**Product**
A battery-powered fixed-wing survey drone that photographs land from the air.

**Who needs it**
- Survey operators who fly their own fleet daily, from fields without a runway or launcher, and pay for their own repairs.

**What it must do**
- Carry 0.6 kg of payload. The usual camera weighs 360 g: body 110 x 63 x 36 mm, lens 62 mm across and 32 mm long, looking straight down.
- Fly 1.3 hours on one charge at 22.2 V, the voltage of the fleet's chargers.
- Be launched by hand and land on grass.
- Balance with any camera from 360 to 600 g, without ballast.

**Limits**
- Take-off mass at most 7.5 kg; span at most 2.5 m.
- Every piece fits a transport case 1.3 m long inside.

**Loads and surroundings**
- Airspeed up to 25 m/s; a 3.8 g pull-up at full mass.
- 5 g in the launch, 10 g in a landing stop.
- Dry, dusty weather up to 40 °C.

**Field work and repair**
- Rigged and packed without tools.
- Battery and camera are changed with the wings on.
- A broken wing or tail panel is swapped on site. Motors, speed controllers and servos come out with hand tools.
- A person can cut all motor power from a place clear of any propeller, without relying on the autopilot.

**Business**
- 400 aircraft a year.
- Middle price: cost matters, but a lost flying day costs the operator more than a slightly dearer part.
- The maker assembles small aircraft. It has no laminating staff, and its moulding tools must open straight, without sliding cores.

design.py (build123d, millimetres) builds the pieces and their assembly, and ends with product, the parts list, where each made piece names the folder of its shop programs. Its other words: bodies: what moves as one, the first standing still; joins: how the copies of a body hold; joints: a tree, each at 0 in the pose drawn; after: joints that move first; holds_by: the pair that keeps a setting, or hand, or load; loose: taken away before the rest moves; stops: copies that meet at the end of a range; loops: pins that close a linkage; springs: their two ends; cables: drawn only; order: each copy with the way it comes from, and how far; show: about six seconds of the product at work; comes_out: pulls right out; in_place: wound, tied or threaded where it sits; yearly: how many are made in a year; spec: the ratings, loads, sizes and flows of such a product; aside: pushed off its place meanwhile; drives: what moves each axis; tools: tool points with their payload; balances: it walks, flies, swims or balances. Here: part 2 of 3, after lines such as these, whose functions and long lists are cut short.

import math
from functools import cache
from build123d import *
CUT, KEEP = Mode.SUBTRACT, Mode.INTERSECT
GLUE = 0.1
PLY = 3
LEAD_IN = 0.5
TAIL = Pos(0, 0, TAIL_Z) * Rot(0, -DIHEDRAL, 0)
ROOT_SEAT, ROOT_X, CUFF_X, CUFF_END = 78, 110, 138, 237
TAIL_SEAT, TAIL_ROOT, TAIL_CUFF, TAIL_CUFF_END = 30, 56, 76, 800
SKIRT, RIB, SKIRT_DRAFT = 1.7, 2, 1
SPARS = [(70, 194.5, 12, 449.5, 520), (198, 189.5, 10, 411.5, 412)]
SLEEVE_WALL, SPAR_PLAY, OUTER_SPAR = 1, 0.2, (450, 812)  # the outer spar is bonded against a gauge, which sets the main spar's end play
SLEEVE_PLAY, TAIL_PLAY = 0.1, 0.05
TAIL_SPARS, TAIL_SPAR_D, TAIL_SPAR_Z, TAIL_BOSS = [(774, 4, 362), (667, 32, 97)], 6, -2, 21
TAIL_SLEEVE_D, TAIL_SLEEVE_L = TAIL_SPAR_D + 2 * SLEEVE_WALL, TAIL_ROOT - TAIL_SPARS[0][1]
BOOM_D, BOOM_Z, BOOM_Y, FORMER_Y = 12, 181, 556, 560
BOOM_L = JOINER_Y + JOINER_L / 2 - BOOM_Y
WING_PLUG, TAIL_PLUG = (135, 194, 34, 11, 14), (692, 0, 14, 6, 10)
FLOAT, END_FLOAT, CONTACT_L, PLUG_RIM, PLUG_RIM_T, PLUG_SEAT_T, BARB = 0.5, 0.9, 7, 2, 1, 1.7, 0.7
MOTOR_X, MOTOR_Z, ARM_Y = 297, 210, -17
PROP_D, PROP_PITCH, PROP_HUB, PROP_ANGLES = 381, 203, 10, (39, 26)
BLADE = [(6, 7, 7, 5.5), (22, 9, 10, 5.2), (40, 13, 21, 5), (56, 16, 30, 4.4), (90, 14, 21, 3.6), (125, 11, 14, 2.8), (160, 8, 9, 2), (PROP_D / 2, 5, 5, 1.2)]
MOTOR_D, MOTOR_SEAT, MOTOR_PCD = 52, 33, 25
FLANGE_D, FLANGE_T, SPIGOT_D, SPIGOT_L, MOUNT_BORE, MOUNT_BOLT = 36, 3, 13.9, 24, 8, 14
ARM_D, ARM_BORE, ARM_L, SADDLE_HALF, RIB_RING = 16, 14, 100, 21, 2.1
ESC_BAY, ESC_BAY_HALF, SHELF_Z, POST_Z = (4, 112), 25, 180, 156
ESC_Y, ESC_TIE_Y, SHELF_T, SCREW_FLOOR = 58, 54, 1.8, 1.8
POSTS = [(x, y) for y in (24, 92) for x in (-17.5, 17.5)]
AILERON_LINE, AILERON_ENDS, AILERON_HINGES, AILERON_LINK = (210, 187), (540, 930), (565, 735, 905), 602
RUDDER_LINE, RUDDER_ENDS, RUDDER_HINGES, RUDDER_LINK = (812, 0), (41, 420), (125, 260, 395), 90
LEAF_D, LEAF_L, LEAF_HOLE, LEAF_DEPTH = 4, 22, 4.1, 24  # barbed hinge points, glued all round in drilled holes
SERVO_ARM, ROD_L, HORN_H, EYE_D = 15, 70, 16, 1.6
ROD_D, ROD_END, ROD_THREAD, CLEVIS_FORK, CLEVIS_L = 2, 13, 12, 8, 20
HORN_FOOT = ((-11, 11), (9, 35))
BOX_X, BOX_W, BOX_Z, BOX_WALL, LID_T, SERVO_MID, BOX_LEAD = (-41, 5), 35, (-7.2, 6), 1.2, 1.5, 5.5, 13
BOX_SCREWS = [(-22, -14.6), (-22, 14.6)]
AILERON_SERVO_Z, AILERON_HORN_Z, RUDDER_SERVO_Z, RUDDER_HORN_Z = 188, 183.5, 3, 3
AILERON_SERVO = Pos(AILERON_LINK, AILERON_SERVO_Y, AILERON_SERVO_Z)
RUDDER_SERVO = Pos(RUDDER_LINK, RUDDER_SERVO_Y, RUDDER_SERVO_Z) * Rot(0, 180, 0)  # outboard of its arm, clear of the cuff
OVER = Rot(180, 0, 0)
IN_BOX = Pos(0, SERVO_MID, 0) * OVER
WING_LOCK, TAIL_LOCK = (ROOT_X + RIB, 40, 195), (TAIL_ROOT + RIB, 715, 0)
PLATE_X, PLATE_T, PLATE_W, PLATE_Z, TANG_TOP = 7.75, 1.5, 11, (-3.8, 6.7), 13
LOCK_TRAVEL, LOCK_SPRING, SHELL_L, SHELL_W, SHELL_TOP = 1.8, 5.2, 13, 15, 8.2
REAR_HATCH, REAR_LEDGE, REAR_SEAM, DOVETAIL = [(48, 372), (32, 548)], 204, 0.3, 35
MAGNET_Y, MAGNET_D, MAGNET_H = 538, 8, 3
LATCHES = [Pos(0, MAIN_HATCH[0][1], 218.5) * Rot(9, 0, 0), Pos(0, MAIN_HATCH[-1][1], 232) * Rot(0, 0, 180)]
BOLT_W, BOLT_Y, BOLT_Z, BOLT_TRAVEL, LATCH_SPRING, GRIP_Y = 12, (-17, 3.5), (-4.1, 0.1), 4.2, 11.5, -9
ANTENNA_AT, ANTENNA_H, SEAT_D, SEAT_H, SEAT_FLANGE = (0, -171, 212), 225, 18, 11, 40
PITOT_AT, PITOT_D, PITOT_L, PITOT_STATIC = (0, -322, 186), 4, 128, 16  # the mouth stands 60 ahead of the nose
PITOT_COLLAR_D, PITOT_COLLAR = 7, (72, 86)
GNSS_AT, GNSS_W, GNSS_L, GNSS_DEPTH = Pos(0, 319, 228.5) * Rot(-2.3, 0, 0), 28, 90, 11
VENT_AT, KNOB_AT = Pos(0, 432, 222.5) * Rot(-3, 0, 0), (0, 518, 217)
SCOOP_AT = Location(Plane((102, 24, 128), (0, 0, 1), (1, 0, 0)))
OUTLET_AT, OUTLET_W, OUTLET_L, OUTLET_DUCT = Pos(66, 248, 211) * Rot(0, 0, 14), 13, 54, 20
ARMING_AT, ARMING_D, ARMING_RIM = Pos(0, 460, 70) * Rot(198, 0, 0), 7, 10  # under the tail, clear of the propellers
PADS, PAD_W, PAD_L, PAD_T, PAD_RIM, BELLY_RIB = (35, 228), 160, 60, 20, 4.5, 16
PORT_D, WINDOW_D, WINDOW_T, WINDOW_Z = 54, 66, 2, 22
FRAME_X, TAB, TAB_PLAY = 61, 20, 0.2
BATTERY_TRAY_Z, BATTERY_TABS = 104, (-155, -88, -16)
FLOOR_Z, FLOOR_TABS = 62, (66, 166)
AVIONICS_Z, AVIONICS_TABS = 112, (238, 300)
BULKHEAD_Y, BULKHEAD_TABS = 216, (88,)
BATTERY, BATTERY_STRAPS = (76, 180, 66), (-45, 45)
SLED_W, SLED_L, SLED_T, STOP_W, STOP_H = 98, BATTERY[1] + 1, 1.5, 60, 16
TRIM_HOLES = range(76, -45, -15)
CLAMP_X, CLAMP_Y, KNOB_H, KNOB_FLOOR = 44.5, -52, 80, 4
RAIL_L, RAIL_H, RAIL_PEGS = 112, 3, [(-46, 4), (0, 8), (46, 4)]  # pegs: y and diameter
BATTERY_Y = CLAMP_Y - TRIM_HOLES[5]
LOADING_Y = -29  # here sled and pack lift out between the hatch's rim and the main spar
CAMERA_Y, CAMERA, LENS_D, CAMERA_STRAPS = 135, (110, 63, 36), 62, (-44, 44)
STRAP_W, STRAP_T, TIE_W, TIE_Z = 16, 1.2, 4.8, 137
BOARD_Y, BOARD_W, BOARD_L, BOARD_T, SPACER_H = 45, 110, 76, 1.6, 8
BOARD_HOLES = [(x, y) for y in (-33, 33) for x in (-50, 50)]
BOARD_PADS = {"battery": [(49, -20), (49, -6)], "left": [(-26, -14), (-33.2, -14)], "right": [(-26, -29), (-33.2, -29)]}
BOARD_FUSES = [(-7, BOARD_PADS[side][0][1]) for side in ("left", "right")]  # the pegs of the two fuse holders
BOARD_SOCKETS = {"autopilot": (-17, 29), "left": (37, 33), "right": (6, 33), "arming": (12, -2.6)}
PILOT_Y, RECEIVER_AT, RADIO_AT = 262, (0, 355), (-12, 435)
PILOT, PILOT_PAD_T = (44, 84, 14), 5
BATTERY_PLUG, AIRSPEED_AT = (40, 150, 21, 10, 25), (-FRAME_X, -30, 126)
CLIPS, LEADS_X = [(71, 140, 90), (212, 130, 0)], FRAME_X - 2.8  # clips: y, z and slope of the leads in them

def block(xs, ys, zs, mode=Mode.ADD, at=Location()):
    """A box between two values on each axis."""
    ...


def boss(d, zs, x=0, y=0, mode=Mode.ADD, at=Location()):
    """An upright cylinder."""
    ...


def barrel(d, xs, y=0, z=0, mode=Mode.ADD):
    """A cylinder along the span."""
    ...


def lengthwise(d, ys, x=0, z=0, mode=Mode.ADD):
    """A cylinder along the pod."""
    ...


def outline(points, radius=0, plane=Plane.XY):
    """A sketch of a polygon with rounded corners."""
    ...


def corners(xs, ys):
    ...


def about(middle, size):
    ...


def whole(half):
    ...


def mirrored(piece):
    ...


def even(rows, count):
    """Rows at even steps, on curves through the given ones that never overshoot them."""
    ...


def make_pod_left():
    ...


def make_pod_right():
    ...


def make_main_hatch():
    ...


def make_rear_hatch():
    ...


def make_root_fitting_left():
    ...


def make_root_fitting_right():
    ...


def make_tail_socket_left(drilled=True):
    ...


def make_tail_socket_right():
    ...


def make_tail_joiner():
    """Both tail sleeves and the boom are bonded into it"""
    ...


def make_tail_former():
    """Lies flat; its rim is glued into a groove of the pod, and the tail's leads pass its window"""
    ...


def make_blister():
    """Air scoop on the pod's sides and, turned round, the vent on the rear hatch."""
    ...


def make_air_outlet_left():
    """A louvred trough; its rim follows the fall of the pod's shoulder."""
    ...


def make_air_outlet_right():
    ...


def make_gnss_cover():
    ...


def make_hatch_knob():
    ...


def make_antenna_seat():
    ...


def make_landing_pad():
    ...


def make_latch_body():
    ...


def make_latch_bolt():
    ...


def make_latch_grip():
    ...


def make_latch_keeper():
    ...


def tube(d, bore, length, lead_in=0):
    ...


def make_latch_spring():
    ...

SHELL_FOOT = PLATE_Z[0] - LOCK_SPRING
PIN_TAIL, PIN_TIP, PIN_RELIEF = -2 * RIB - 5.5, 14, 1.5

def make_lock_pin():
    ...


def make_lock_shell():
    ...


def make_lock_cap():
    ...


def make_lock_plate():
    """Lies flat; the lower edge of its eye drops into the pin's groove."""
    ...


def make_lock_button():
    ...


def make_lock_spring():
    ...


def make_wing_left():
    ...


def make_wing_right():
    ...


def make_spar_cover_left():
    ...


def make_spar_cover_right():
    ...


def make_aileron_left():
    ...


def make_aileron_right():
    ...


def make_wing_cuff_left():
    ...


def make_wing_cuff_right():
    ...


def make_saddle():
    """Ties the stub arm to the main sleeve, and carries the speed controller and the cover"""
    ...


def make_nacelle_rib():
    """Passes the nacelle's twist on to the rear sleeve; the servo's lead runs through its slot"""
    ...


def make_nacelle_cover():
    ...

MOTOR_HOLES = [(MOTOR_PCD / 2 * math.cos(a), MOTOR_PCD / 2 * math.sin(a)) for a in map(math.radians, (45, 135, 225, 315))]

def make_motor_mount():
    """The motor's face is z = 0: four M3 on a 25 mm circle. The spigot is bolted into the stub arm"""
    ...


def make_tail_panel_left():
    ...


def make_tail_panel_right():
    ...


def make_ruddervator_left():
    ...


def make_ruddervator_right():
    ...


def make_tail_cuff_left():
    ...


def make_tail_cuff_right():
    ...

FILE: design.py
# ---------------------------------------------------------------- linkages


def make_horn():
    """Its foot lies on z = 0 and its eye over the hinge line."""
    with BuildPart() as horn:
        extrude(outline(corners(*HORN_FOOT), 2), 2)
        with BuildSketch(Plane.YZ):
            add(outline([(10, 1), (33, 1), (33, 3), (2, HORN_H + 2.2), (-2, HORN_H - 2.2), (10, 4.5)]))
            with Locations((0, HORN_H)):
                Circle(3.2)
                Circle(EYE_D / 2 + 0.1, mode=CUT)
        extrude(amount=1.2, both=True)
    return horn.part


def make_pushrod():
    """Threaded M2 at both ends. Its clevises' pins are at y = 0 and y = ROD_L; turning one sets the surface's neutral."""
    with BuildPart() as rod:
        lengthwise(ROD_D, (ROD_END, ROD_L - ROD_END))
    return rod.part


def make_servo_box():
    """Holds the servo by its lugs; the room behind it takes the lead's socket"""
    with BuildPart() as box:
        extrude(outline(corners(BOX_X, about(0, BOX_W)), 1.5, Plane.XY.offset(BOX_Z[0])), BOX_Z[1] - BOX_Z[0])
        inside, depth = about(0, BOX_W - 2 * BOX_WALL), (BOX_Z[0] + BOX_WALL, BOX_Z[1])
        for xs in ((BOX_X[0] + BOX_WALL, -13.4), (-11.6, -9.4), (-7.6, BOX_X[1] - BOX_WALL)):
            block(xs, inside, depth, CUT)
        block((-14, -7), about(0, 23.2), depth, CUT)  # no glue: the ribs take the pushrod's force
        for x, y in BOX_SCREWS:
            boss(5.6, depth, x, y)
            boss(1.7, (BOX_Z[1] - 7, BOX_Z[1]), x, y, CUT)
        for y in (-BOX_LEAD, BOX_LEAD):
            block(about(BOX_X[0], 14), about(y, 5), (BOX_Z[0], -1), CUT)
    return box.part


def make_servo_lid():
    with BuildPart() as lid:
        with BuildSketch():
            add(outline(corners((BOX_X[0], -3.5), about(0, BOX_W)), 1.5))
            with Locations(*BOX_SCREWS):
                Circle(1.25, mode=CUT)
        extrude(amount=LID_T)
    return lid.part


# ---------------------------------------------------------------- plywood frame and pads


def make_side_frame():
    """Lies flat: its x is the aircraft's y, and its y the height."""
    edge = [(-176, 98), (-90, 56), (280, 56), (320, 85), (320, 128), (232, 176), (210, 200), (186, 200), (168, 180), (102, 180), (82, 205), (58, 205), (0, 150), (-176, 122)]
    windows = [[(-86, 68), (14, 68), (14, 94), (-138, 94)], [(26, 76), (62, 76), (62, 120), (26, 120)], [(80, 78), (196, 78), (196, 162), (80, 162)],
               [(228, 74), (280, 74), (306, 102), (228, 102)], [(228, 125), (296, 125), (228, 162)]]
    with BuildPart() as frame:
        with BuildSketch():
            add(outline(edge, 6))
            for window in windows:
                add(outline(window, 4), mode=CUT)
            for y, z, d, *_ in SPARS:
                with Locations((y, z)):
                    Circle(d / 2 + 0.1, mode=CUT)
            for z, tabs in ((BATTERY_TRAY_Z, BATTERY_TABS), (FLOOR_Z, FLOOR_TABS), (AVIONICS_Z, AVIONICS_TABS)):
                with Locations(*((y, z + PLY / 2) for y in tabs)):
                    Rectangle(TAB + TAB_PLAY, PLY + TAB_PLAY, mode=CUT)
            with Locations(*((BULKHEAD_Y + PLY / 2, z) for z in BULKHEAD_TABS)):
                Rectangle(PLY + TAB_PLAY, TAB + TAB_PLAY, mode=CUT)
            with Locations(*((y, TIE_Z) for y in about(BATTERY_PLUG[0], BATTERY_PLUG[2] + PLY))):
                Rectangle(PLY, TIE_W + 0.5, mode=CUT)
            for y in PADS:
                add(outline(corners(about(y, BELLY_RIB + 2), (50, FLOOR_Z))), mode=CUT)
        extrude(amount=PLY)
    return frame.part


def tabbed(half, tabs):
    """A plate between the side frames, with its tabs."""
    with BuildSketch() as plate:
        add(outline(whole(half)))
        with Locations(*((0, y) for y in tabs)):
            Rectangle(2 * (FRAME_X + PLY), TAB)
    return plate.sketch


def make_battery_tray():
    with BuildPart() as tray:
        with BuildSketch():
            add(tabbed([(FRAME_X, -172), (FRAME_X, CLAMP_Y + RAIL_L / 2)], BATTERY_TABS))
            for y, d in RAIL_PEGS:
                with Locations((-CLAMP_X, CLAMP_Y + y), (CLAMP_X, CLAMP_Y + y)):
                    Circle(d / 2 + GLUE, mode=CUT)
            with Locations((0, -138), (0, -86), (0, -24)):
                RectangleRounded(64, 32, 8, mode=CUT)
        extrude(amount=PLY)
    return tray.part


def make_sled_rail():
    """Lifts the sled's straps clear of the tray and guides its edge. Its middle peg holds the insert for the thumb screw."""
    fence = SLED_W / 2 - CLAMP_X + 0.3
    with BuildPart() as rail:
        section = [(-4.5, 0), (fence + 2.5, 0), (fence + 2.5, RAIL_H + 3), (fence + 1.2, RAIL_H + 3), (fence, RAIL_H + 1.5), (fence, RAIL_H), (-4.5, RAIL_H)]
        extrude(outline(section, plane=Plane.XZ), RAIL_L / 2, both=True)
        for y, d in RAIL_PEGS:
            boss(d, (-PLY, 0), 0, y)
        chamfer(rail.edges().group_by(Axis.Z)[0], LEAD_IN)
        boss(4, (-PLY, RAIL_H), mode=CUT)  # heat-set insert M3
    return rail.part


def sled_plan(reach):
    """The sled from above, its end stops laid out to y = reach."""
    neck, wide = STOP_W / 2, SLED_W / 2
    front, rear = TRIM_HOLES[-1] - 6, TRIM_HOLES[0] + 6
    with BuildSketch() as plan:
        add(outline(whole([(neck, -reach), (neck, -rear), (wide, front), (wide, rear), (neck, rear), (neck, reach)])))
        fillet(plan.vertices().filter_by(lambda v: abs(v.Y) < SLED_L / 2), 2)
        with Locations(*((side * CLAMP_X, y) for y in TRIM_HOLES for side in (-1, 1))):
            Circle(1.7, mode=CUT)
        with Locations(*((side * (BATTERY[0] / 2 + 1), y) for y in BATTERY_STRAPS for side in (-1, 1))):
            RectangleRounded(2, STRAP_W + 2, 0.6, mode=CUT)
        with Locations((0, -38), (0, 38)):
            RectangleRounded(44, 64, 8, mode=CUT)
    return plan.sketch


def make_battery_sled():
    """Its ends are bent up at a radius of one thickness, and stop the pack both ways."""
    with BuildPart() as sled:
        with BuildSketch(Plane.YZ):
            with Locations((0, STOP_H)):
                RectangleRounded(SLED_L + 2 * SLED_T, 2 * STOP_H, 2 * SLED_T)
                RectangleRounded(SLED_L, 2 * (STOP_H - SLED_T), SLED_T, mode=CUT)
        extrude(amount=SLED_W, both=True)
        extrude(sled_plan(SLED_L), STOP_H, mode=KEEP)
    return sled.part


def make_sled_knob():
    """A thumb screw whose wings stand above the pack; the bolt's hexagon head is keyed in its bore."""
    with BuildPart() as knob:
        boss(9.4, (0, KNOB_H))
        with BuildSketch(Plane.XY.offset(KNOB_H)):
            SlotOverall(22, 4, rotation=90)
        extrude(amount=-11)
        with BuildSketch(Plane.XY.offset(KNOB_FLOOR)):
            RegularPolygon(2.85, 6, major_radius=False)
        extrude(amount=KNOB_H, mode=CUT)
        boss(3.3, (0, KNOB_FLOOR), mode=CUT)
    return knob.part


def make_camera_floor():
    with BuildPart() as floor:
        with BuildSketch():
            add(tabbed([(FRAME_X, 4), (FRAME_X, 238)], FLOOR_TABS))
            with Locations((0, 66), (0, 196)):
                RectangleRounded(80, 30, 8, mode=CUT)
            with Locations(*((x, BOARD_Y + y) for x, y in BOARD_HOLES)):
                Circle(1.7, mode=CUT)
            with Locations((0, CAMERA_Y)):
                Circle(LENS_D / 2 + 1, mode=CUT)
            with Locations(*((x, y) for x in CAMERA_STRAPS for y in about(CAMERA_Y, CAMERA[1] + PLY))):
                Rectangle(STRAP_W + 0.5, PLY, mode=CUT)
        extrude(amount=PLY)
    return floor.part


def make_avionics_tray():
    with BuildPart() as tray:
        with BuildSketch():
            add(tabbed([(FRAME_X, BULKHEAD_Y), (FRAME_X, 320), (34, 390), (34, 466)], AVIONICS_TABS))
            with Locations((-42, 268), (42, 268)):
                SlotOverall(76, 20, rotation=90, mode=CUT)
            with Locations((0, 320), (0, 391)):
                SlotOverall(44, 18, mode=CUT)
        extrude(amount=PLY)
    return tray.part


def make_bulkhead():
    """Ends under the avionics tray, so that a hand reaches the autopilot from the main hatch."""
    with BuildPart() as bulkhead:
        with BuildSketch():
            add(tabbed([(FRAME_X, FLOOR_Z + PLY), (FRAME_X, AVIONICS_Z)], BULKHEAD_TABS))
            add(outline(corners((-48, 48), (79, 102)), 8), mode=CUT)
        extrude(amount=PLY)
    return bulkhead.part


def make_camera_cradle():
    with BuildPart() as cradle:
        with BuildSketch():
            RectangleRounded(2 * FRAME_X - 1, CAMERA[1] + 26, 4)
            RectangleRounded(CAMERA[0], CAMERA[1], 2, mode=CUT)
            with Locations(*((x, 0) for x in CAMERA_STRAPS)):
                RectangleRounded(STRAP_W + 1, CAMERA[1] + 6, 1, mode=CUT)
        extrude(amount=PAD_T)
    return cradle.part


def make_autopilot_pad():
    with BuildPart() as pad:
        with BuildSketch():
            RectangleRounded(42, 76, 4)
            RectangleRounded(22, 52, 4, mode=CUT)
        extrude(amount=PILOT_PAD_T)
    return pad.part


def make_power_board():
    with BuildPart() as board:
        with BuildSketch():
            Rectangle(BOARD_W, BOARD_L)
            with Locations(*BOARD_HOLES):
                Circle(1.6, mode=CUT)
            with Locations(*BOARD_FUSES):
                Circle(1.2, mode=CUT)
            for name, pair in BOARD_PADS.items():
                with Locations(*pair):
                    Circle(2.2 if name == "battery" else 2.25, mode=CUT)
        extrude(amount=BOARD_T)
    return board.part


# ---------------------------------------------------------------- bought parts


def make_motor_stator():
    with BuildPart() as stator:
        boss(44, (0, 5))
        chamfer(stator.edges().sort_by(Axis.Z)[0], 2)
        boss(24, (5, 22))
        with BuildSketch(Plane.XY.offset(7)):
            with PolarLocations(16.5, 12):
                RectangleRounded(11, 5.5, 1)
        extrude(amount=15)
        boss(6.06, (0, 22), mode=CUT)
        for x, y in MOTOR_HOLES:
            boss(3, (0, 6), x, y, CUT)
    return stator.part


def make_motor_bell():
    r = MOTOR_D / 2
    with BuildPart() as bell:
        revolve(outline([(0, 0.5), (3, 0.5), (3, 22.1), (7, 22.1), (7, 25), (r - 3.5, 25), (r - 3.5, 5.5), (r, 5.5), (r, 25.5), (r - 3, 28), (9, 29),
                         (9, MOTOR_SEAT), (3, MOTOR_SEAT), (3, 53.5), (2.5, 54), (0, 54)], plane=Plane.XZ), Axis.Z)
        with BuildSketch(Plane.XY.offset(24)):
            with PolarLocations(16.5, 6):
                RectangleRounded(10, 11, 3.5)
        extrude(amount=6, mode=CUT)
    return bell.part


def blade_section(radius, ahead, behind, thick):
    """A cambered section, set to the pitch at its radius."""
    pitch = min(math.degrees(math.atan(PROP_PITCH / (2 * math.pi * radius))), radius * 0.8)
    shape = [(1, 0.15), (0.65, 0.55), (0.3, 0.7), (0.08, 0.42), (0, 0), (0.08, -0.26), (0.3, -0.3), (0.65, -0.22), (1, -0.15)]
    points = [Vector(u * (ahead + behind) - ahead, radius, w * thick).rotate(Axis.Y, pitch) for u, w in shape]
    return Face(Wire([Edge.make_spline(points, parameters=list(range(len(points)))), Edge.make_line(points[-1], points[0])]))


@cache
def make_propeller_left():
    """Its shaft is z, thrust toward +z."""
    with BuildPart() as propeller:
        boss(20, about(0, PROP_HUB))
        for turn in (0, 180):
            loft([blade_section(*row).rotate(Axis.Z, turn) for row in even(BLADE, 12)])
        boss(6.1, about(0, PROP_HUB), mode=CUT)
    return propeller.part


def make_propeller_right():
    return mirrored(make_propeller_left())


def make_stub_arm():
    with BuildPart() as arm:
        add(tube(ARM_D, ARM_BORE, ARM_L))
        lengthwise(3.2, (-10, 10), 0, MOUNT_BOLT, CUT)
    return arm.part


def make_servo_case():
    """Its shaft is x, and x = 0 the middle of its arm."""
    with BuildPart() as case:
        block((-31, -4), (-6, 17), (-6, 6))
        fillet(case.edges().filter_by(Axis.Z), 1)
        block((-11.5, -9.5), (-10.5, 21.5), (-6, 6))
        for y in (-8.4, 19.4):
            barrel(2, (-12, -9), y, 0, CUT)
        barrel(11, (-4, -2.5))
        barrel(4.86, (-9, -2), mode=CUT)
    return case.part


def make_servo_arm():
    with BuildPart() as arm:
        with BuildSketch(Plane.YZ):
            add(outline(whole([(3.4, 0), (2.4, SERVO_ARM)])))
            with Locations((0, SERVO_ARM)):
                Circle(2.4)
                Circle(EYE_D / 2, mode=CUT)
        extrude(amount=1.2, both=True)
        barrel(7.4, (-2.4, 1.2))
        barrel(4.8, (-8.9, 2.2))
    return arm.part


def make_clevis():
    """Its pin is x; the fork springs open to go over an arm or horn."""
    with BuildPart() as clevis:
        block(about(0, 6), (0, CLEVIS_FORK + 3), about(0, 4.6))
        barrel(4.6, about(0, 6))
        lengthwise(4.4, (CLEVIS_FORK, CLEVIS_L))
        block(about(0, 3), (-3, CLEVIS_FORK), (-3, 3), CUT)
        lengthwise(ROD_D, (CLEVIS_FORK, CLEVIS_L), mode=CUT)
        barrel(EYE_D - 0.1, about(0, 6))
    return clevis.part


def make_servo_socket():
    """Takes a JR plug, 8 x 2.6 x 14. Its mouth is at y = 0, the middle of the servo box, with 16 of room before it."""
    with BuildPart() as socket:
        block(about(0, 4), (0, 11), (0, 10))
        block(about(0, 2.8), (0, 8), (0.9, 9.1), CUT)
    return socket.part


def make_servo_plug():
    with BuildPart() as plug:
        block(about(0, 2.6), (-6, 8), (1, 9))
    return plug.part


def make_cable_clip():
    """The leads run along x."""
    with BuildPart() as clip:
        block(about(0, 14), about(0, 14), (0, 1))
        block(about(0, 8), about(0, 12.4), (0, 5.6))
        block(about(0, 8), about(0, 10), (1, 4.6), CUT)
        block(about(0, 8), (4, 7), (1, 2.5), CUT)
    return clip.part


def make_standoff():
    with BuildPart() as standoff:
        with BuildSketch():
            RegularPolygon(2.75, 6, major_radius=False)
        extrude(amount=SPACER_H)
        boss(3, (-8, 0))
        boss(3, (SPACER_H - 6, SPACER_H), mode=CUT)
    return standoff.part


def hinge_shank(way):
    """A pointed shank with three barbs; glue fills the necks between them."""
    r = LEAF_D / 2
    barbs = [point for y in (7, 11, 15) for point in ((r, y), (r - 0.5, y + 2), (r, y + 2))]
    revolve(outline([(x, way * y) for x, y in ((0, r + 0.3), (r, r + 0.3), *barbs, (r, LEAF_L - 2), (0.8, LEAF_L), (0, LEAF_L))]), Axis.Y)


def make_hinge_leaf():
    """The fixed half, with the fork and the pin."""
    with BuildPart() as leaf:
        barrel(2.6, about(0, 3))
        block(about(0, 3), (-3, 0), about(0, 2.4))
        block(about(0, 1.3), about(0, 3.4), (-2, 2), CUT)
        barrel(1, about(0, 3))
        hinge_shank(-1)
    return leaf.part


def make_hinge_flap():
    with BuildPart() as flap:
        barrel(2.8, about(0, 1.2))
        block(about(0, 1.2), (0, 3), about(0, 2.6))
        barrel(1.06, about(0, 2), mode=CUT)
        hinge_shank(1)
    return flap.part


def connector(plug, pins, male):
    """Half of a connector, its mating face on x = 0; pins: y and diameter. Tips and mouths lead each other in."""
    with BuildPart() as half:
        block((0, plug[4] if male else -plug[4]), about(0, plug[2]), about(0, plug[3]))
        for y, d in pins:
            barrel(d if male else d + 0.1, (-CONTACT_L if male else -CONTACT_L - 1, 0), y, 0, Mode.ADD if male else CUT)
        chamfer(half.edges().filter_by(GeomType.CIRCLE).group_by(Axis.X)[0 if male else -1], 0.3 if male else LEAD_IN)
    return half.part


def receptacle(plug, pins):
    """A blind-mate socket: it snaps into its rib, and floats there between its rim and two barbed arms."""
    *_, width, height, depth = plug
    catch, edge = -PLUG_RIM_T - PLUG_SEAT_T - END_FLOAT, width / 2
    with BuildPart() as socket:
        add(connector(plug, pins, False))
        with BuildSketch(Plane.YZ):
            Rectangle(width + 2 * PLUG_RIM, height + 2 * PLUG_RIM)
            Rectangle(width, height, mode=CUT)
        extrude(amount=-PLUG_RIM_T)
        for side in (-1, 1):
            block((1 - depth, catch + 0.5), (side * (edge - 2), side * (edge - 0.7)), about(0, height), CUT)
            block((catch, catch + 0.5), (side * (edge - 2), side * edge), about(0, height), CUT)
            extrude(outline([(catch, side * edge), (catch, side * (edge + FLOAT + BARB)), (catch - 4, side * edge)]), height / 2 - 1, both=True)
    return socket.part


WING_PINS = [(-12, 3.6), (12, 3.6), *((y, 1) for y in (-6, -3, 0, 3, 6))]
BATTERY_PINS = [(-5.5, 4.5), (5.5, 4.5)]
TAIL_PINS = [(y, 1) for y in (-3, 0, 3)]


def unit(width, length, height, radius=2, sockets=(), end=0):
    """A cased unit that stands on z = 0; sockets: x, y and width of each in its top; end: -1 or 1 for one in that end."""
    with BuildPart() as case:
        with BuildSketch():
            RectangleRounded(width, length, radius)
        extrude(amount=height)
        chamfer(case.edges().group_by(Axis.Z)[-1], 0.8)
        for x, y, wide in sockets:
            block(about(x, wide), about(y, 4.5), (height - 3, height), CUT)
        if end:
            block(about(0, 12), about(end * length / 2, 8), about(height / 2, 4.5), CUT)
    return case.part


def make_speed_controller():
    with BuildPart() as controller:
        add(unit(26, 56, 9))
        for x in range(-10, 11, 4):
            block(about(x, 1.4), (-20, 20), (9, 13))
    return controller.part


def make_camera():
    with BuildPart() as camera:
        add(unit(*CAMERA))
        block((-48, 22), (-23, 23), (CAMERA[2] - 0.6, CAMERA[2]), CUT)
        boss(LENS_D, (-32, 0))
        boss(LENS_D - 16, (-32, -29), mode=CUT)
    return camera.part


def make_camera_window():
    with BuildPart() as window:
        boss(WINDOW_D, (0, WINDOW_T))
    return window.part


def make_battery():
    with BuildPart() as battery:
        add(unit(*BATTERY, 10))
        chamfer(battery.edges().group_by(Axis.Z)[0], 0.8)
    return battery.part


def strap(width, height, breadth=STRAP_W, under=PLY):
    """A closed band round a load of that size and the plate under it."""
    with BuildPart() as band:
        with BuildSketch(Plane.XZ):
            with Locations((0, (height - under) / 2)):
                RectangleRounded(width + 2 * STRAP_T, height + under + 2 * STRAP_T, STRAP_T)
                Rectangle(width, height + under, mode=CUT)
        extrude(amount=breadth / 2, both=True)
    return band.part


def make_antenna():
    with BuildPart() as antenna:
        revolve(outline([(3.175, 0), (6.5, 0), (6.5, 16), (5.5, 18), (5.5, 24), (6.8, 26), (6.8, 110), (4.2, 175), (3.8, ANTENNA_H - 2), (2, ANTENNA_H), (0, ANTENNA_H), (0, 8), (3.175, 8)], plane=Plane.XZ), Axis.Z)
    return antenna.part


def make_sma_socket():
    with BuildPart() as socket:
        with BuildSketch(Plane.XY.offset(-4.5)):
            RegularPolygon(4, 6, major_radius=False)
        extrude(amount=2.5)
        boss(6.35, (-2, 7))
        boss(4, (-14, -4.5))
    return socket.part


def make_pitot():
    """Total pressure passes down the middle. Four side holes feed the jacket round it, which ends in the static nipple."""
    nipple = PITOT_L - 7
    with BuildPart() as pitot:
        lengthwise(PITOT_D, (0, nipple + 2))
        fillet(pitot.edges().sort_by(Axis.Y)[0], 1.2)
        lengthwise(PITOT_COLLAR_D, PITOT_COLLAR)
        fillet(pitot.edges().filter_by(GeomType.CIRCLE).group_by(SortBy.RADIUS)[-1].sort_by(Axis.Y)[0], 1.2)
        lengthwise(2, (nipple, PITOT_L))
        barrel(2, (-8, 0), nipple)
        revolve(outline(corners((1, 1.6), (PITOT_STATIC - 2, nipple + 1))), Axis.Y, mode=CUT)
        lengthwise(1.2, (0, PITOT_L), mode=CUT)
        barrel(1.2, (-8, -1.3), nipple, 0, CUT)
        for turn in range(45, 360, 90):
            boss(0.8, (1.3, PITOT_D), 0, PITOT_STATIC, CUT, Rot(0, turn, 0))
    return pitot.part


def make_arming_button():
    with BuildPart() as switch:
        boss(ARMING_D, (-12, 0))
        boss(ARMING_RIM, (0, 2))
        boss(6, (2, 5))
        block((-3, 3), about(0, 0.6), (-18, -12))
    return switch.part


def make_magnet():
    with BuildPart() as magnet:
        boss(MAGNET_D, (0, MAGNET_H))
    return magnet.part


def screw(d, length, head_d, head_h, key):
    with BuildPart() as piece:
        boss(head_d, (0, head_h))
        fillet(piece.edges().sort_by(Axis.Z)[-1], head_h / 5)
        boss(d, (-length, 0))
        with BuildSketch(Plane.XY.offset(head_h)):
            if key:
                RegularPolygon(key / 2, 6, major_radius=False)
            else:
                Rectangle(d, 0.6)
                Rectangle(0.6, d)
        extrude(amount=-head_h / 2, mode=CUT)
    return piece.part


def make_insert():
    with BuildPart() as insert:
        boss(4, (-4, 0))
        boss(3, (-4, 0), mode=CUT)
    return insert.part


def hex_bolt(d, length, flats, head_h):
    with BuildPart() as bolt:
        with BuildSketch():
            RegularPolygon(flats / 2, 6, major_radius=False)
        extrude(amount=head_h)
        boss(d, (-length, 0))
    return bolt.part


def hex_nut(d, flats, hexagon, height):
    """What stands above the hexagon is the collar of a locking insert."""
    with BuildPart() as nut:
        with BuildSketch():
            RegularPolygon(flats / 2, 6, major_radius=False)
        extrude(amount=hexagon)
        boss(flats * 0.94, (0, height))
        boss(d, (0, height), mode=CUT)
    return nut.part


# ---------------------------------------------------------------- places


def other_side(point):
    x, y, z = point
    return Vector(-x, y, z)


def both(place, even_in="x"):
    """A place on the left and its twin on the right, for a piece that is symmetric along its own axis even_in."""
    plane = Plane(place)
    twin = Plane(other_side(plane.origin), other_side(plane.x_dir) * (-1 if even_in == "x" else 1), other_side(plane.z_dir) * (-1 if even_in == "z" else 1))
    return [place, twin.location]


def spot(place, *point):
    return list((place * Pos(*(point or (0, 0, 0)))).position)


def way(place, *direction):
    return list((place * Pos(*direction)).position - place.position)


SIDES = ("left", "right")
MOTORS = both(Pos(MOTOR_X, ARM_Y - FLANGE_T, MOTOR_Z) * Rot(90, 0, 0))
ROTORS = [MOTORS[0] * Rot(0, 0, PROP_ANGLES[0]), MOTORS[1] * Rot(0, 0, -PROP_ANGLES[1])]
NACELLES = both(Pos(MOTOR_X, 0, 0))
TAILS = both(TAIL)
ALONG_X = Plane.YZ.location
# In lists of four: left wing, right wing, left tail, right tail
PANELS = [f"{side} {panel}" for panel in ("wing", "tail") for side in SIDES]
SURFACES = [f"{side} {surface}" for surface in ("aileron", "ruddervator") for side in SIDES]
LOCKS = [*both(Pos(WING_LOCK), "y"), *both(TAIL * Pos(TAIL_LOCK), "y")]
SERVO_SEATS = [AILERON_SERVO, TAIL * RUDDER_SERVO]
SERVOS = [at for seat in SERVO_SEATS for at in both(seat, "z")]
SERVO_ARMS = [at for seat in SERVO_SEATS for at in both(seat * OVER, "y")]
BOXES = [at for seat in SERVO_SEATS for at in both(seat * IN_BOX, "y")]
HORNS = [*both(Pos(AILERON_LINK, AILERON_LINE[0], AILERON_HORN_Z) * Rot(0, 180, 0)), *both(TAIL * Pos(RUDDER_LINK, RUDDER_LINE[0], RUDDER_HORN_Z))]
ARM_EYES = [spot(arm, 0, 0, SERVO_ARM) for arm in SERVO_ARMS]
HORN_EYES = [spot(horn, 0, 0, HORN_H) for horn in HORNS]
RODS = [Plane(a, way(arm, 1, 0, 0), Vector(way(arm, 1, 0, 0)).cross(Vector(b) - Vector(a))).location for arm, a, b in zip(SERVO_ARMS, ARM_EYES, HORN_EYES)]
ROD_ENDS = [at * end for at in RODS for end in (Location(), Pos(0, ROD_L, 0) * OVER)]
HINGES = [[both(frame * Pos(x, *line))[side] for x in stations]
          for frame, line, stations in ((Location(), AILERON_LINE, AILERON_HINGES), (TAIL, RUDDER_LINE, RUDDER_HINGES)) for side in (0, 1)]
WING_PLUGS = both(Pos(ROOT_X, *WING_PLUG[:2]), "y")
TAIL_PLUGS = both(TAIL * Pos(TAIL_ROOT, *TAIL_PLUG[:2]), "y")
TRAY_TOP, FLOOR_TOP, AVIONICS_TOP = BATTERY_TRAY_Z + PLY, FLOOR_Z + PLY, AVIONICS_Z + PLY
SLED_Z = TRAY_TOP + RAIL_H
SLED_TOP = SLED_Z + SLED_T
CLAMPS = [Pos(CLAMP_X, CLAMP_Y, 0), Pos(-CLAMP_X, CLAMP_Y, 0) * Rot(0, 0, 180)]
TAIL_SPAR_ENDS = [both(TAIL * Pos(start, y, TAIL_SPAR_Z) * ALONG_X) for y, start, _ in TAIL_SPARS]
SERVO_PLUGS = [at for seat in SERVO_SEATS for at in both(seat * IN_BOX * Pos(BOX_X[0] + BOX_WALL + 2, 0, BOX_Z[0] + BOX_WALL))]
XT90 = Pos(FRAME_X - BATTERY_PLUG[3] / 2, *BATTERY_PLUG[:2]) * Rot(0, 90, 0)
BOARD = Pos(0, BOARD_Y, FLOOR_TOP + SPACER_H)

if __name__ == "__main__":
    spars = [Pos(-end, y, z) * ALONG_X * tube(d - SLEEVE_PLAY, d - 2, 2 * end, LEAD_IN) for y, z, d, end, _ in SPARS]
    sleeves = [[at * tube(d + 2 * SLEEVE_WALL, d, end - ROOT_X, 0.3) for at in both(Pos(ROOT_X, y, z) * ALONG_X)] for y, z, d, _, end in SPARS]
    tail_spars = [[at * tube(TAIL_SPAR_D - TAIL_PLAY, TAIL_SPAR_D - 2, end - start, LEAD_IN) for at in ends] for ends, (_, start, end) in zip(TAIL_SPAR_ENDS, TAIL_SPARS)]
    m3x6, m3x8, m3x16 = (screw(3, length, 5.5, 3, 2.5) for length in (6, 8, 16))
    short_tapping, tapping = (screw(2.2, length, 4.2, 1.8, 0) for length in (6.5, 9.5))
    m2_nut, m3_nut, m6_nut = hex_nut(2, 4, 1.6, 1.6), hex_nut(3, 5.5, 2.4, 4), hex_nut(6, 10, 5.2, 7)
    blister = make_blister()
    assembly = Compound(children=[
        Location() * make_pod_left(),  # Pod left-1
        Location() * make_pod_right(),  # Pod right-1
        Location() * make_main_hatch(),  # Main hatch-1
        Location() * make_rear_hatch(),  # Rear hatch-1
        Location() * make_root_fitting_left(),  # Root fitting left-1
        Location() * make_root_fitting_right(),  # Root fitting right-1
        TAILS[0] * make_tail_socket_left(),  # Tail socket left-1
        TAILS[1] * make_tail_socket_right(),  # Tail socket right-1
        *[at * tube(TAIL_SLEEVE_D, TAIL_SPAR_D, TAIL_SLEEVE_L, 0.3) for at in TAIL_SPAR_ENDS[0]],  # Tail sleeve
        Location() * make_tail_joiner(),  # Tail joiner-1
        Pos(0, BOOM_Y, BOOM_Z) * Rot(-90, 0, 0) * tube(BOOM_D, BOOM_D - 2, BOOM_L, LEAD_IN),  # Tail boom-1
        Pos(0, FORMER_Y + PLY, 0) * Rot(90, 0, 0) * make_tail_former(),  # Tail former-1
        *[at * blister for at in both(SCOOP_AT)],  # Air scoop
        VENT_AT * blister,  # Hatch vent-1
        OUTLET_AT * make_air_outlet_left(),  # Air outlet left-1
        both(OUTLET_AT)[1] * make_air_outlet_right(),  # Air outlet right-1
        GNSS_AT * make_gnss_cover(),  # GNSS cover-1
        Pos(KNOB_AT) * make_hatch_knob(),  # Hatch knob-1
        Pos(ANTENNA_AT) * make_antenna_seat(),  # Antenna seat-1
        Pos(ANTENNA_AT) * make_sma_socket(),  # SMA socket-1
        Pos(ANTENNA_AT) * make_antenna(),  # Antenna-1
        Pos(PITOT_AT) * make_pitot(),  # Pitot tube-1
        *[Pos(0, y, 0) * make_landing_pad() for y in PADS],  # Landing pad
        Pos(0, CAMERA_Y, WINDOW_Z) * make_camera_window(),  # Camera window-1
        *[Pos(0, MAGNET_Y, z) * make_magnet() for z in (REAR_LEDGE - MAGNET_H, REAR_LEDGE)],  # Magnet
        *[at * make_latch_body() for at in LATCHES],  # Latch body
        *[at * make_latch_bolt() for at in LATCHES],  # Latch bolt
        *[at * make_latch_grip() for at in LATCHES],  # Latch grip
        *[at * make_latch_keeper() for at in LATCHES],  # Latch keeper
        *[at * Pos(0, BOLT_Y[0], sum(BOLT_Z) / 2) * Rot(90, 0, 0) * make_latch_spring() for at in LATCHES],  # Latch spring
        Location() * make_wing_left(),  # Wing left-1
        Location() * make_wing_right(),  # Wing right-1
        Location() * make_spar_cover_left(),  # Spar cover left-1
        Location() * make_spar_cover_right(),  # Spar cover right-1
        Location() * make_aileron_left(),  # Aileron left-1
        Location() * make_aileron_right(),  # Aileron right-1
        Location() * make_wing_cuff_left(),  # Wing cuff left-1
        Location() * make_wing_cuff_right(),  # Wing cuff right-1
        spars[0],  # Main spar-1
        spars[1],  # Rear spar-1
        *[at * tube(SPARS[0][2] - SLEEVE_PLAY, SPARS[0][2] - 2, OUTER_SPAR[1] - OUTER_SPAR[0]) for at in both(Pos(OUTER_SPAR[0], *SPARS[0][:2]) * ALONG_X)],  # Outer spar
        *sleeves[0],  # Main sleeve
        *sleeves[1],  # Rear sleeve
        TAILS[0] * make_tail_panel_left(),  # Tail panel left-1
        TAILS[1] * make_tail_panel_right(),  # Tail panel right-1
        TAILS[0] * make_ruddervator_left(),  # Ruddervator left-1
        TAILS[1] * make_ruddervator_right(),  # Ruddervator right-1
        TAILS[0] * make_tail_cuff_left(),  # Tail cuff left-1
        TAILS[1] * make_tail_cuff_right(),  # Tail cuff right-1
        *tail_spars[0],  # Tail spar
        *tail_spars[1],  # Tail peg
        *[at * ALONG_X * make_lock_pin() for at in LOCKS],  # Lock pin
        *[at * Pos(-2 * RIB, 0, 0) * Rot(0, -90, 0) * m3_nut for at in LOCKS],  # Pin nut
        *[at * make_lock_shell() for at in LOCKS],  # Lock shell
        *[at * make_lock_cap() for at in LOCKS],  # Lock cap

        *[at * Pos(PLATE_X - PLATE_T / 2, 0, 0) * ALONG_X * make_lock_plate() for at in LOCKS],  # Lock plate
        *[at * make_lock_button() for at in LOCKS],  # Lock button
        *[at * Pos(PLATE_X, 0, SHELL_FOOT) * make_lock_spring() for at in LOCKS],  # Lock spring
        *[at * connector(WING_PLUG, WING_PINS, True) for at in WING_PLUGS],  # Wing plug
        *[at * receptacle(WING_PLUG, WING_PINS) for at in WING_PLUGS],  # Wing receptacle
        *[at * connector(TAIL_PLUG, TAIL_PINS, True) for at in TAIL_PLUGS],  # Tail plug
        *[at * receptacle(TAIL_PLUG, TAIL_PINS) for at in TAIL_PLUGS],  # Tail receptacle
        *[at * make_saddle() for at in NACELLES],  # Saddle
        *[Pos(x, 0, 0) * ALONG_X * make_nacelle_rib() for x in (MOTOR_X + SADDLE_HALF, -MOTOR_X - SADDLE_HALF - PLY)],  # Nacelle rib
        *[at * make_nacelle_cover() for at in NACELLES],  # Nacelle cover
        *[at * Pos(x, y, POST_Z - SCREW_FLOOR) * OVER * tapping for at in NACELLES for x, y in POSTS],  # Cover screw
        *[at * Pos(0, ESC_Y, SHELF_Z) * OVER * make_speed_controller() for at in NACELLES],  # Speed controller
        *[at * Pos(0, ESC_TIE_Y, SHELF_Z) * OVER * strap(26, 13, TIE_W, SHELF_T) for at in NACELLES],  # Controller tie
        *[at * Pos(0, ARM_Y, MOTOR_Z) * Rot(-90, 0, 0) * make_stub_arm() for at in NACELLES],  # Stub arm
        *[at * Pos(0, ARM_Y + MOUNT_BOLT, MOTOR_Z - ARM_D / 2) * OVER * m3x16 for at in NACELLES],  # Mount screw
        *[at * make_motor_mount() for at in MOTORS],  # Motor mount
        *[at * Pos(x, y, -FLANGE_T) * OVER * m3x8 for at in MOTORS for x, y in MOTOR_HOLES],  # Motor screw
        *[at * make_motor_stator() for at in MOTORS],  # Motor stator
        *[at * make_motor_bell() for at in ROTORS],  # Motor bell
        ROTORS[0] * Pos(0, 0, MOTOR_SEAT + PROP_HUB / 2) * make_propeller_left(),  # Propeller left-1
        ROTORS[1] * Pos(0, 0, MOTOR_SEAT + PROP_HUB / 2) * make_propeller_right(),  # Propeller right-1
        *[at * Pos(0, 0, MOTOR_SEAT + PROP_HUB) * tube(12, 6.4, 1.6) for at in ROTORS],  # Propeller washer
        *[at * Pos(0, 0, MOTOR_SEAT + PROP_HUB + 1.6) * m6_nut for at in ROTORS],  # Propeller nut
        *[at * make_servo_case() for at in SERVOS],  # Servo case
        *[at * make_servo_arm() for at in SERVO_ARMS],  # Servo arm
        *[at * make_servo_box() for at in BOXES],  # Servo box
        *[at * Pos(0, 0, BOX_Z[1]) * make_servo_lid() for at in BOXES],  # Servo lid
        *[at * Pos(x, y, BOX_Z[1] + LID_T) * short_tapping for at in BOXES for x, y in BOX_SCREWS],  # Lid screw
        *[at * make_servo_socket() for at in SERVO_PLUGS],  # Servo socket
        *[at * make_servo_plug() for at in SERVO_PLUGS],  # Servo plug
        *[at * make_pushrod() for at in RODS],  # Pushrod
        *[at * make_clevis() for at in ROD_ENDS],  # Clevis
        *[at * Pos(0, CLEVIS_L, 0) * Rot(-90, 0, 0) * m2_nut for at in ROD_ENDS],  # Clevis nut
        *[at * make_horn() for at in HORNS],  # Horn
        *[at * make_hinge_leaf() for row in HINGES for at in row],  # Hinge leaf
        *[at * make_hinge_flap() for row in HINGES for at in row],  # Hinge flap
        *[Pos(x, 0, 0) * ALONG_X * make_side_frame() for x in (FRAME_X, -FRAME_X - PLY)],  # Side frame
        Pos(0, 0, BATTERY_TRAY_Z) * make_battery_tray(),  # Battery tray-1
        Pos(0, 0, FLOOR_Z) * make_camera_floor(),  # Camera floor-1
        Pos(0, 0, AVIONICS_Z) * make_avionics_tray(),  # Avionics tray-1
        Pos(0, BULKHEAD_Y + PLY, 0) * Rot(90, 0, 0) * make_bulkhead(),  # Bulkhead-1
        Pos(0, CAMERA_Y, FLOOR_TOP) * make_camera_cradle(),  # Camera cradle-1
        Pos(0, CAMERA_Y, FLOOR_TOP) * make_camera(),  # Camera-1
        *[Pos(x, CAMERA_Y, FLOOR_TOP) * Rot(0, 0, 90) * strap(*CAMERA[1:]) for x in CAMERA_STRAPS],  # Camera strap
        *[at * Pos(0, 0, TRAY_TOP) * make_sled_rail() for at in CLAMPS],  # Sled rail
        *[at * Pos(0, 0, SLED_Z) * make_insert() for at in CLAMPS],  # Rail insert
        Pos(0, BATTERY_Y, SLED_Z) * make_battery_sled(),  # Battery sled-1
        *[at * Pos(0, 0, SLED_TOP) * make_sled_knob() for at in CLAMPS],  # Sled knob
        *[at * Pos(0, 0, SLED_TOP + KNOB_FLOOR) * hex_bolt(3, 10, 5.5, 2) for at in CLAMPS],  # Sled bolt
        Pos(0, BATTERY_Y, SLED_TOP) * make_battery(),  # Battery-1
        *[Pos(0, BATTERY_Y + y, SLED_TOP) * strap(BATTERY[0], BATTERY[2], under=SLED_T) for y in BATTERY_STRAPS],  # Battery strap
        Location(Plane((FRAME_X, BATTERY_PLUG[0], TIE_Z), (0, 1, 0), (-1, 0, 0))) * strap(*BATTERY_PLUG[2:4], TIE_W),  # Plug tie-1
        XT90 * connector(BATTERY_PLUG, BATTERY_PINS, True),  # Main plug-1
        XT90 * connector(BATTERY_PLUG, BATTERY_PINS, False),  # Battery connector-1
        BOARD * make_power_board(),  # Power board-1
        *[BOARD * Pos(x, y, -SPACER_H) * make_standoff() for x, y in BOARD_HOLES],  # Standoff
        *[BOARD * Pos(x, y, BOARD_T) * m3x6 for x, y in BOARD_HOLES],  # Board screw
        *[BOARD * Pos(x, y, -SPACER_H - PLY) * OVER * m3_nut for x, y in BOARD_HOLES],  # Board nut
        *[at * make_cable_clip() for y, z, slope in CLIPS for at in both(Pos(FRAME_X, y, z) * Rot(slope + 90, -90, 0))],  # Cable clip
        Pos(0, PILOT_Y, AVIONICS_TOP) * make_autopilot_pad(),  # Autopilot pad-1
        Pos(0, PILOT_Y, AVIONICS_TOP + PILOT_PAD_T) * unit(*PILOT, 5, [(x, y, 14) for x in (-10, 10) for y in range(-32, 33, 16)]),  # Autopilot-1
        Pos(*RECEIVER_AT, AVIONICS_TOP) * unit(24, 40, 10, end=-1),  # Receiver-1
        Pos(*RADIO_AT, AVIONICS_TOP) * unit(32, 56, 13, end=-1),  # Telemetry radio-1
        ARMING_AT * make_arming_button(),  # Arming button-1
        Pos(AIRSPEED_AT) * Rot(0, 90, 0) * unit(18, 24, 10, end=1),  # Airspeed sensor-1
        GNSS_AT * Pos(0, 10, -GNSS_DEPTH) * unit(22, 60, 9, end=-1),  # GNSS module-1
    ])


# ---------------------------------------------------------------- product

UP, DOWN, FORE, AFT = [0, 0, 1], [0, 0, -1], [0, -1, 0], [0, 1, 0]
OUTWARD = [way(lock, 1, 0, 0) for lock in LOCKS]
INWARD = [way(lock, -1, 0, 0) for lock in LOCKS]
ABOVE = [way(lock, *UP) for lock in LOCKS]
BELOW = [way(lock, *DOWN) for lock in LOCKS]
WHITE, GREY, DARK, BLACK = "#f2f4f6 plastic", "#7d8494 plastic", "#4a4e58 plastic", "#17181a plastic"
PODS = ["Pod left-1", "Pod right-1"]
FITTINGS = [f"{piece} {side}-1" for piece in ("Root fitting", "Tail socket") for side in SIDES]
CUFFS = [f"{piece} {side}-1" for piece in ("Wing cuff", "Tail cuff") for side in SIDES]
FOAMS = [f"{piece} {side}-1" for piece in ("Wing", "Tail panel") for side in SIDES]
FLAPS = [f"{piece} {side}-1" for piece in ("Aileron", "Ruddervator") for side in SIDES]
PLUGS = [f"{piece} plug-{k}" for piece in ("Wing", "Tail") for k in (1, 2)]
RECEPTACLES = [f"{piece} receptacle-{k}" for piece in ("Wing", "Tail") for k in (1, 2)]
PLATES = ["Battery tray-1", "Camera floor-1", "Bulkhead-1", "Avionics tray-1"]


def copies(name, count, group=0):
    return [f"{name}-{group * count + k + 1}" for k in range(count)]


def made(material, finish, *names, **more):
    return {name: {"folder": name.lower().replace(" ", "_"), "material": material, "finish": finish, **more} for name in names}


def handed(*names):
    return [f"{name} {side}" for name in names for side in SIDES]


def bought(name, grams, finish=BLACK, **more):
    return {"bought": name, "grams": grams, "finish": finish, **more}


def carbon(d, bore, length, fit=""):
    return bought(f"carbon fibre tube {d:g} x {bore} x {length:g}{fit}", round(1.55e-3 * math.pi / 4 * (d * d - bore * bore) * length, 1), material="carbon fibre")


def thread(male, d, pitch, start, end):
    return {"male": male, "d": d, "pitch": pitch, "from": start, "to": end}


def put(what, side, travel):
    return {"put": [what] if isinstance(what, str) else what, "from": side, "travel": travel}


def glued(piece, *others):
    return [[piece, other, "glue"] for other in others]


def hinge(name, on, moves, at, axis, swing=None):
    return {"name": name, "type": "hinge", "on": on, "moves": moves, "at": at, "axis": axis, **({"range": [-swing, swing]} if swing else {})}


def lead(d, colour, *points, twin=False, inside=None):
    """A cable through points of the pod, or inside the wing or tail, and its mirror image if it has a twin."""
    routes = [[Vector(p) for p in points], *([[other_side(p) for p in points]] if twin else [])]
    return [{"d": d, "finish": f"{colour} rubber",
             "through": [[f"{side} {inside}" if inside else "frame", list(p), list((route[min(k + 1, len(route) - 1)] - route[max(k - 1, 0)]).normalized())]
                         for k, p in enumerate(route)]} for side, route in zip(SIDES, routes)]


def by_frame(side, y, z):
    return side * LEADS_X, y, z


def pad(name, pole):
    return spot(BOARD, *BOARD_PADS[name][pole], BOARD_T)


def outlet(name, x=0):
    """A small socket of the power board, and the lead's way up out of it."""
    return [spot(BOARD * Pos(x, 0, z), *BOARD_SOCKETS[name]) for z in (BOARD_T, 16)]


def by_clip(side, z):
    """Along a side frame from the camera bay through the rear clip."""
    return [by_frame(side, y, z + rise) for y, rise in ((110, -14), (190, -1), (205, 0), (217, 0), (224, 0.5))]


def port(x, y):
    """A socket of the autopilot, and the lead's way up out of it."""
    top = AVIONICS_TOP + PILOT_PAD_T + PILOT[2]
    return [(x, PILOT_Y + y, top - 2), (x, PILOT_Y + y, top + 8)]


def panel(k):
    """All that comes away with a wing or a tail panel."""
    n = k + 1
    common = [FOAMS[k], CUFFS[k], PLUGS[k], *copies("Hinge leaf", 3, k), *copies("Lid screw", 2, k),
              *(f"{piece}-{n}" for piece in ("Lock shell", "Lock cap", "Lock spring", "Servo box", "Servo lid", "Servo socket", "Servo plug", "Servo case"))]
    if k > 1:
        return [*common, f"Tail spar-{k - 1}", f"Tail peg-{k - 1}"]
    return [*common, f"Spar cover {SIDES[k]}-1", *copies("Cover screw", 4, k), *copies("Motor screw", 4, k),
            *(f"{piece}-{n}" for piece in ("Outer spar", "Main sleeve", "Rear sleeve", "Saddle", "Nacelle rib", "Nacelle cover", "Speed controller", "Controller tie",
                                           "Stub arm", "Mount screw", "Motor mount", "Motor stator"))]


def fitting_steps(k):
    """A pod-side root fitting with its pin and receptacle. It is latched to its panel, which aligns it while it is bonded into the pod."""
    pressed, sleeve = way(LOCKS[k], 0, 0, -LOCK_TRAVEL), [put(f"Tail sleeve-{k - 1}", INWARD[k], 35)] if k > 1 else []
    return [{"group": f"{PANELS[k]} fitting", "steps": [
        {"put": [FITTINGS[k]]}, put(f"Lock pin-{k + 1}", OUTWARD[k], 15), put(f"Pin nut-{k + 1}", INWARD[k], 40), put(RECEPTACLES[k], OUTWARD[k], 20), *sleeve]},
        {**put(f"@{PANELS[k]} fitting", INWARD[k], 60), "aside": {f"Lock plate-{k + 1}": pressed, f"Lock button-{k + 1}": pressed}}]


def cuff_steps(k):
    """A cuff with its lock and plug."""
    n = k + 1
    return [{"group": f"{PANELS[k]} cuff", "steps": [
        {"put": [f"Lock shell-{n}"]}, put(f"Lock plate-{n}", BELOW[k], 30), put(f"Lock spring-{n}", BELOW[k], 15), put(f"Lock cap-{n}", BELOW[k], 10),
        {**put(CUFFS[k], INWARD[k], 40), "aside": {f"Lock plate-{n}": way(LOCKS[k], 0, 0, -LOCK_TRAVEL)}},
        put(f"Lock button-{n}", ABOVE[k], 15), put(PLUGS[k], INWARD[k], 25)]},
        put(f"@{PANELS[k]} cuff", INWARD[k], 60)]


def surface_steps(k):
    """Servo, control surface and pushrod."""
    n, open_side = k + 1, way(HORNS[k], *UP)
    servo = (f"Servo box-{n}", [f"Servo socket-{n}", f"Servo plug-{n}"], [f"Servo case-{n}", f"Servo arm-{n}"], f"Servo lid-{n}", copies("Lid screw", 2, k))
    return [*(put(what, open_side, 30) for what in servo),
            *(put([leaf, flap], AFT, 30) for leaf, flap in zip(copies("Hinge leaf", 3, k), copies("Hinge flap", 3, k))),
            put(FLAPS[k], AFT, 70), put(f"Horn-{n}", open_side, 20),
            {"group": f"{SURFACES[k]} rod", "steps": [{"put": [f"Pushrod-{n}"]}, *(
                put(copy, way(RODS[k], *end), 12) for piece in ("Clevis nut", "Clevis") for copy, end in zip(copies(piece, 2, k), (FORE, AFT)))]},
            put(f"@{SURFACES[k]} rod", open_side, 20)]


def wing_steps(k):
    n, side = k + 1, SIDES[k]
    return [{"group": PANELS[k], "steps": [
        {"put": [f"Saddle-{n}"]}, put(f"Main sleeve-{n}", OUTWARD[k], 220), put(f"Nacelle rib-{n}", OUTWARD[k], 220), put(f"Rear sleeve-{n}", OUTWARD[k], 220),
        put(f"Stub arm-{n}", FORE, 80), put(f"Outer spar-{n}", OUTWARD[k], 80), put(FOAMS[k], UP, 90), put(f"Spar cover {side}-1", DOWN, 60), *cuff_steps(k), *surface_steps(k), put(f"Speed controller-{n}", DOWN, 50),
        # The tie lies in the saddle's slots before the foam goes on, and is only drawn shut here
        {"put": [f"Controller tie-{n}"], "in_place": "threaded"},
        {"group": f"{side} motor", "steps": [{"put": [f"Motor stator-{n}", f"Motor bell-{n}"]}, put(f"Motor mount-{n}", AFT, 20), put(copies("Motor screw", 4, k), AFT, 35)]},
        put(f"@{side} motor", FORE, 40), put(f"Mount screw-{n}", DOWN, 70), put(f"Nacelle cover-{n}", DOWN, 20), put(copies("Cover screw", 4, k), DOWN, 20),
        *fitting_steps(k)]},
        put(f"@{PANELS[k]}", OUTWARD[k], 360)]


def tail_steps(k):
    return [{"group": PANELS[k], "steps": [{"put": [FOAMS[k]]}, put([f"Tail spar-{k - 1}", f"Tail peg-{k - 1}"], BELOW[k], 20),
                                           *surface_steps(k), *cuff_steps(k), *fitting_steps(k)]},
            put(f"@{PANELS[k]}", OUTWARD[k], 60)]


def latch_steps(k):
    n, along, up = k + 1, way(LATCHES[k], *AFT), way(LATCHES[k], *UP)
    return [{"group": f"latch {n}", "steps": [{"put": [f"Latch body-{n}"]}, put(f"Latch spring-{n}", along, 35), put(f"Latch bolt-{n}", along, 25), put(f"Latch grip-{n}", up, 10)]},
            put(f"@latch {n}", up, 15)]


def battery_steps():
    """The pack is strapped to its sled on the bench; both go in together, slide to their trim hole and are clamped."""
    return [{"group": "battery", "steps": [{"put": ["Battery sled-1"]}, put("Battery-1", UP, 30), {"put": copies("Battery strap", 2), "in_place": "threaded"}]},
            {"put": ["@battery"], "path": [[0, LOADING_Y - BATTERY_Y, 0], [0, 0, 140]]},
            *(step for n in (1, 2) for step in (
                {"group": f"thumb screw {n}", "steps": [{"put": [f"Sled knob-{n}"]}, put(f"Sled bolt-{n}", UP, 90)]}, put(f"@thumb screw {n}", UP, 130)))]


MOTOR = "brushless outrunner motor 4415, 300 rpm/V, 22.2 V 700 W, with two ball bearings and a Hall index sensor"
GROUND, BORED = ", ground +0/-0.02", ", bore +0.03/-0"
SERVO = "metal-gear servo 23 x 12 x 27, 6 V 0.3 N m, with arm"
HINGE = f"pinned nylon hinge point {LEAF_D} x {2 * LEAF_L}, barbed"
BOLTS = ["front bolt", "rear bolt"]
# Where each panel slides on its main spar, and how far until it is free
PULL_OFF = [*((spot(at), SPARS[0][3] - ROOT_X) for at in both(Pos(ROOT_X, *SPARS[0][:2]))),
            *((spot(at), TAIL_SLEEVE_L) for at in both(TAIL * Pos(TAIL_ROOT, TAIL_SPARS[0][0], TAIL_SPAR_Z)))]
LEVERAGE = [(HORN_H + rise) / SERVO_ARM for rise in (AILERON_LINE[1] - AILERON_HORN_Z, RUDDER_HORN_Z - RUDDER_LINE[1]) for _ in SIDES]

product = {
    "name": "Twin-motor V-tail survey drone",
    "yearly": 400,
    "pieces": {
        # The airframe's foam is EPO, moulded at 45 g a litre; the pads' is EVA
        **made("foam", WHITE, *handed("Pod", "Wing", "Spar cover", "Aileron", "Tail panel", "Ruddervator"), "Main hatch", "Rear hatch"),
        **made("foam", DARK, "Landing pad", "Camera cradle", "Autopilot pad"),
        **made("PA6-GF30", GREY, *handed("Root fitting", "Wing cuff", "Tail socket", "Tail cuff")),
        **made("PA12", GREY, "GNSS cover", "Latch body", "Latch keeper", "Lock shell", "Lock cap", "Saddle", "Tail joiner", "Sled rail"),
        **made("PA12", DARK, "Latch bolt", "Latch grip", "Hatch knob", "Horn", "Sled knob"),
        **made("PA12", BLACK, *handed("Air outlet"), "Antenna seat", "Lock button"),
        **made("PA12", WHITE, "Nacelle cover", "Servo box", "Servo lid"),
        **made("PA12", WHITE, "Air scoop", folder="blister"),
        **made("PA12", GREY, "Hatch vent", folder="blister"),
        **made("plywood", "plywood", "Side frame", "Battery tray", "Camera floor", "Avionics tray", "Bulkhead", "Nacelle rib", "Tail former"),
        **made("stainless steel 304", "stainless steel", "Lock plate", "Lock spring", "Latch spring"),
        **made("stainless steel 304", "stainless steel", "Pushrod",
               threads=[thread(True, ROD_D, 0.4, [0, tip + run, 0], [0, tip, 0]) for tip, run in ((ROD_END, ROD_THREAD), (ROD_L - ROD_END, -ROD_THREAD))]),
        **made("stainless steel 303", "stainless steel", "Lock pin", threads=[thread(True, 3, 0.5, [0, 0, -RIB - PIN_RELIEF], [0, 0, PIN_TAIL])]),
        **made("aluminium 6061-T6", "aluminium", "Motor mount"),
        **made("aluminium 5052-H32", "aluminium", "Battery sled"),
        **made("FR4", "green plastic", "Power board"),
        **{f"{name} spar": carbon(d - SLEEVE_PLAY, d - 2, 2 * end, GROUND) for name, (_, _, d, end, _) in zip(("Main", "Rear"), SPARS)},
        **{f"{name} sleeve": carbon(d + 2 * SLEEVE_WALL, d, end - ROOT_X, BORED) for name, (_, _, d, _, end) in zip(("Main", "Rear"), SPARS)},
        "Outer spar": carbon(SPARS[0][2] - SLEEVE_PLAY, SPARS[0][2] - 2, OUTER_SPAR[1] - OUTER_SPAR[0], GROUND),
        **{name: carbon(TAIL_SPAR_D - TAIL_PLAY, TAIL_SPAR_D - 2, end - start, GROUND) for name, (_, start, end) in zip(("Tail spar", "Tail peg"), TAIL_SPARS)},
        "Tail sleeve": carbon(TAIL_SLEEVE_D, TAIL_SPAR_D, TAIL_SLEEVE_L, BORED),
        "Tail boom": carbon(BOOM_D, BOOM_D - 2, BOOM_L),
        "Stub arm": carbon(ARM_D, ARM_BORE, ARM_L),
        "Motor stator": bought(MOTOR, 105, "copper", threads=[thread(False, 3, 0.5, [x, y, 0], [x, y, 6]) for x, y in MOTOR_HOLES]),
        "Motor bell": bought(MOTOR, 65, "blackened steel", threads=[thread(True, 6, 1, [0, 0, 40], [0, 0, 54])]),
        "Propeller left": bought("carbon propeller 15 x 8, right-hand", 24),
        "Propeller right": bought("carbon propeller 15 x 8, left-hand", 24),
        "Speed controller": bought("brushless speed controller 6S 40 A, with current limit, active braking and propeller parking", 42),
        "Servo case": bought(SERVO, 13),
        "Servo arm": bought(SERVO, 1),
        **dict.fromkeys(("Servo socket", "Servo plug"), bought("three-pole servo lead connector pair 3 A", 0.6)),
        "Clevis": bought("nylon snap clevis M2", 0.5, material="PA6", flexible=True, threads=[thread(False, ROD_D, 0.4, [0, CLEVIS_L, 0], [0, CLEVIS_FORK, 0])]),
        "Cable clip": bought("adhesive nylon cable clip 14 x 14", 0.5, WHITE, material="PA6"),
        "Hinge leaf": bought(HINGE, 0.3, WHITE, material="PA6"),
        "Hinge flap": bought(HINGE, 0.3, WHITE, material="PA6"),
        "Wing plug": bought("wing connector plug, 2 x 40 A and 5 signal pins", 6),
        "Wing receptacle": bought("wing connector socket, floating snap-in mount, 2 x 40 A and 5 signal pins", 6, material="PA6"),
        "Tail plug": bought("three-pole connector plug 3 A", 1),
        "Tail receptacle": bought("three-pole connector socket 3 A, floating snap-in mount", 1, material="PA6"),
        "Battery": bought("lithium battery pack 6S 22.2 V 16 Ah, with protection board and thermistor", 1950, "#2450a8 plastic"),
        "Battery strap": bought("hook-and-loop strap 16 x 350", 6, material="fabric"),
        "Camera strap": bought("hook-and-loop strap 16 x 250", 4, material="fabric"),
        **dict.fromkeys(("Main plug", "Battery connector"), bought("XT90-S anti-spark connector pair 90 A", 7.5, "#e8c020 plastic")),
        "Plug tie": bought(f"releasable nylon cable tie {TIE_W} x 100", 0.6, material="PA6"),
        "Controller tie": bought(f"releasable nylon cable tie {TIE_W} x 150", 0.9, material="PA6"),
        "Camera window": bought(f"coated optical glass disc {WINDOW_D} x {WINDOW_T}", 17, "clear", material="glass"),
        "Camera": bought("mirrorless survey camera 24 MP with 20 mm lens, 5 V", 360),
        "Autopilot": bought("autopilot 5 V 2.5 W, with inertial sensors and barometer", 35, DARK),
        "Receiver": bought("radio control receiver 2.4 GHz 5 V", 10),
        "Telemetry radio": bought("telemetry radio modem 5 V 1 W", 15, "aluminium"),
        "GNSS module": bought("GNSS receiver with patch antenna and compass, 5 V", 16, "#c9b79a plastic"),
        "Airspeed sensor": bought("digital differential pressure sensor 5 V", 4, "green plastic"),
        "Pitot tube": bought(f"pitot-static tube {PITOT_D} x {PITOT_L}", 4, "aluminium"),
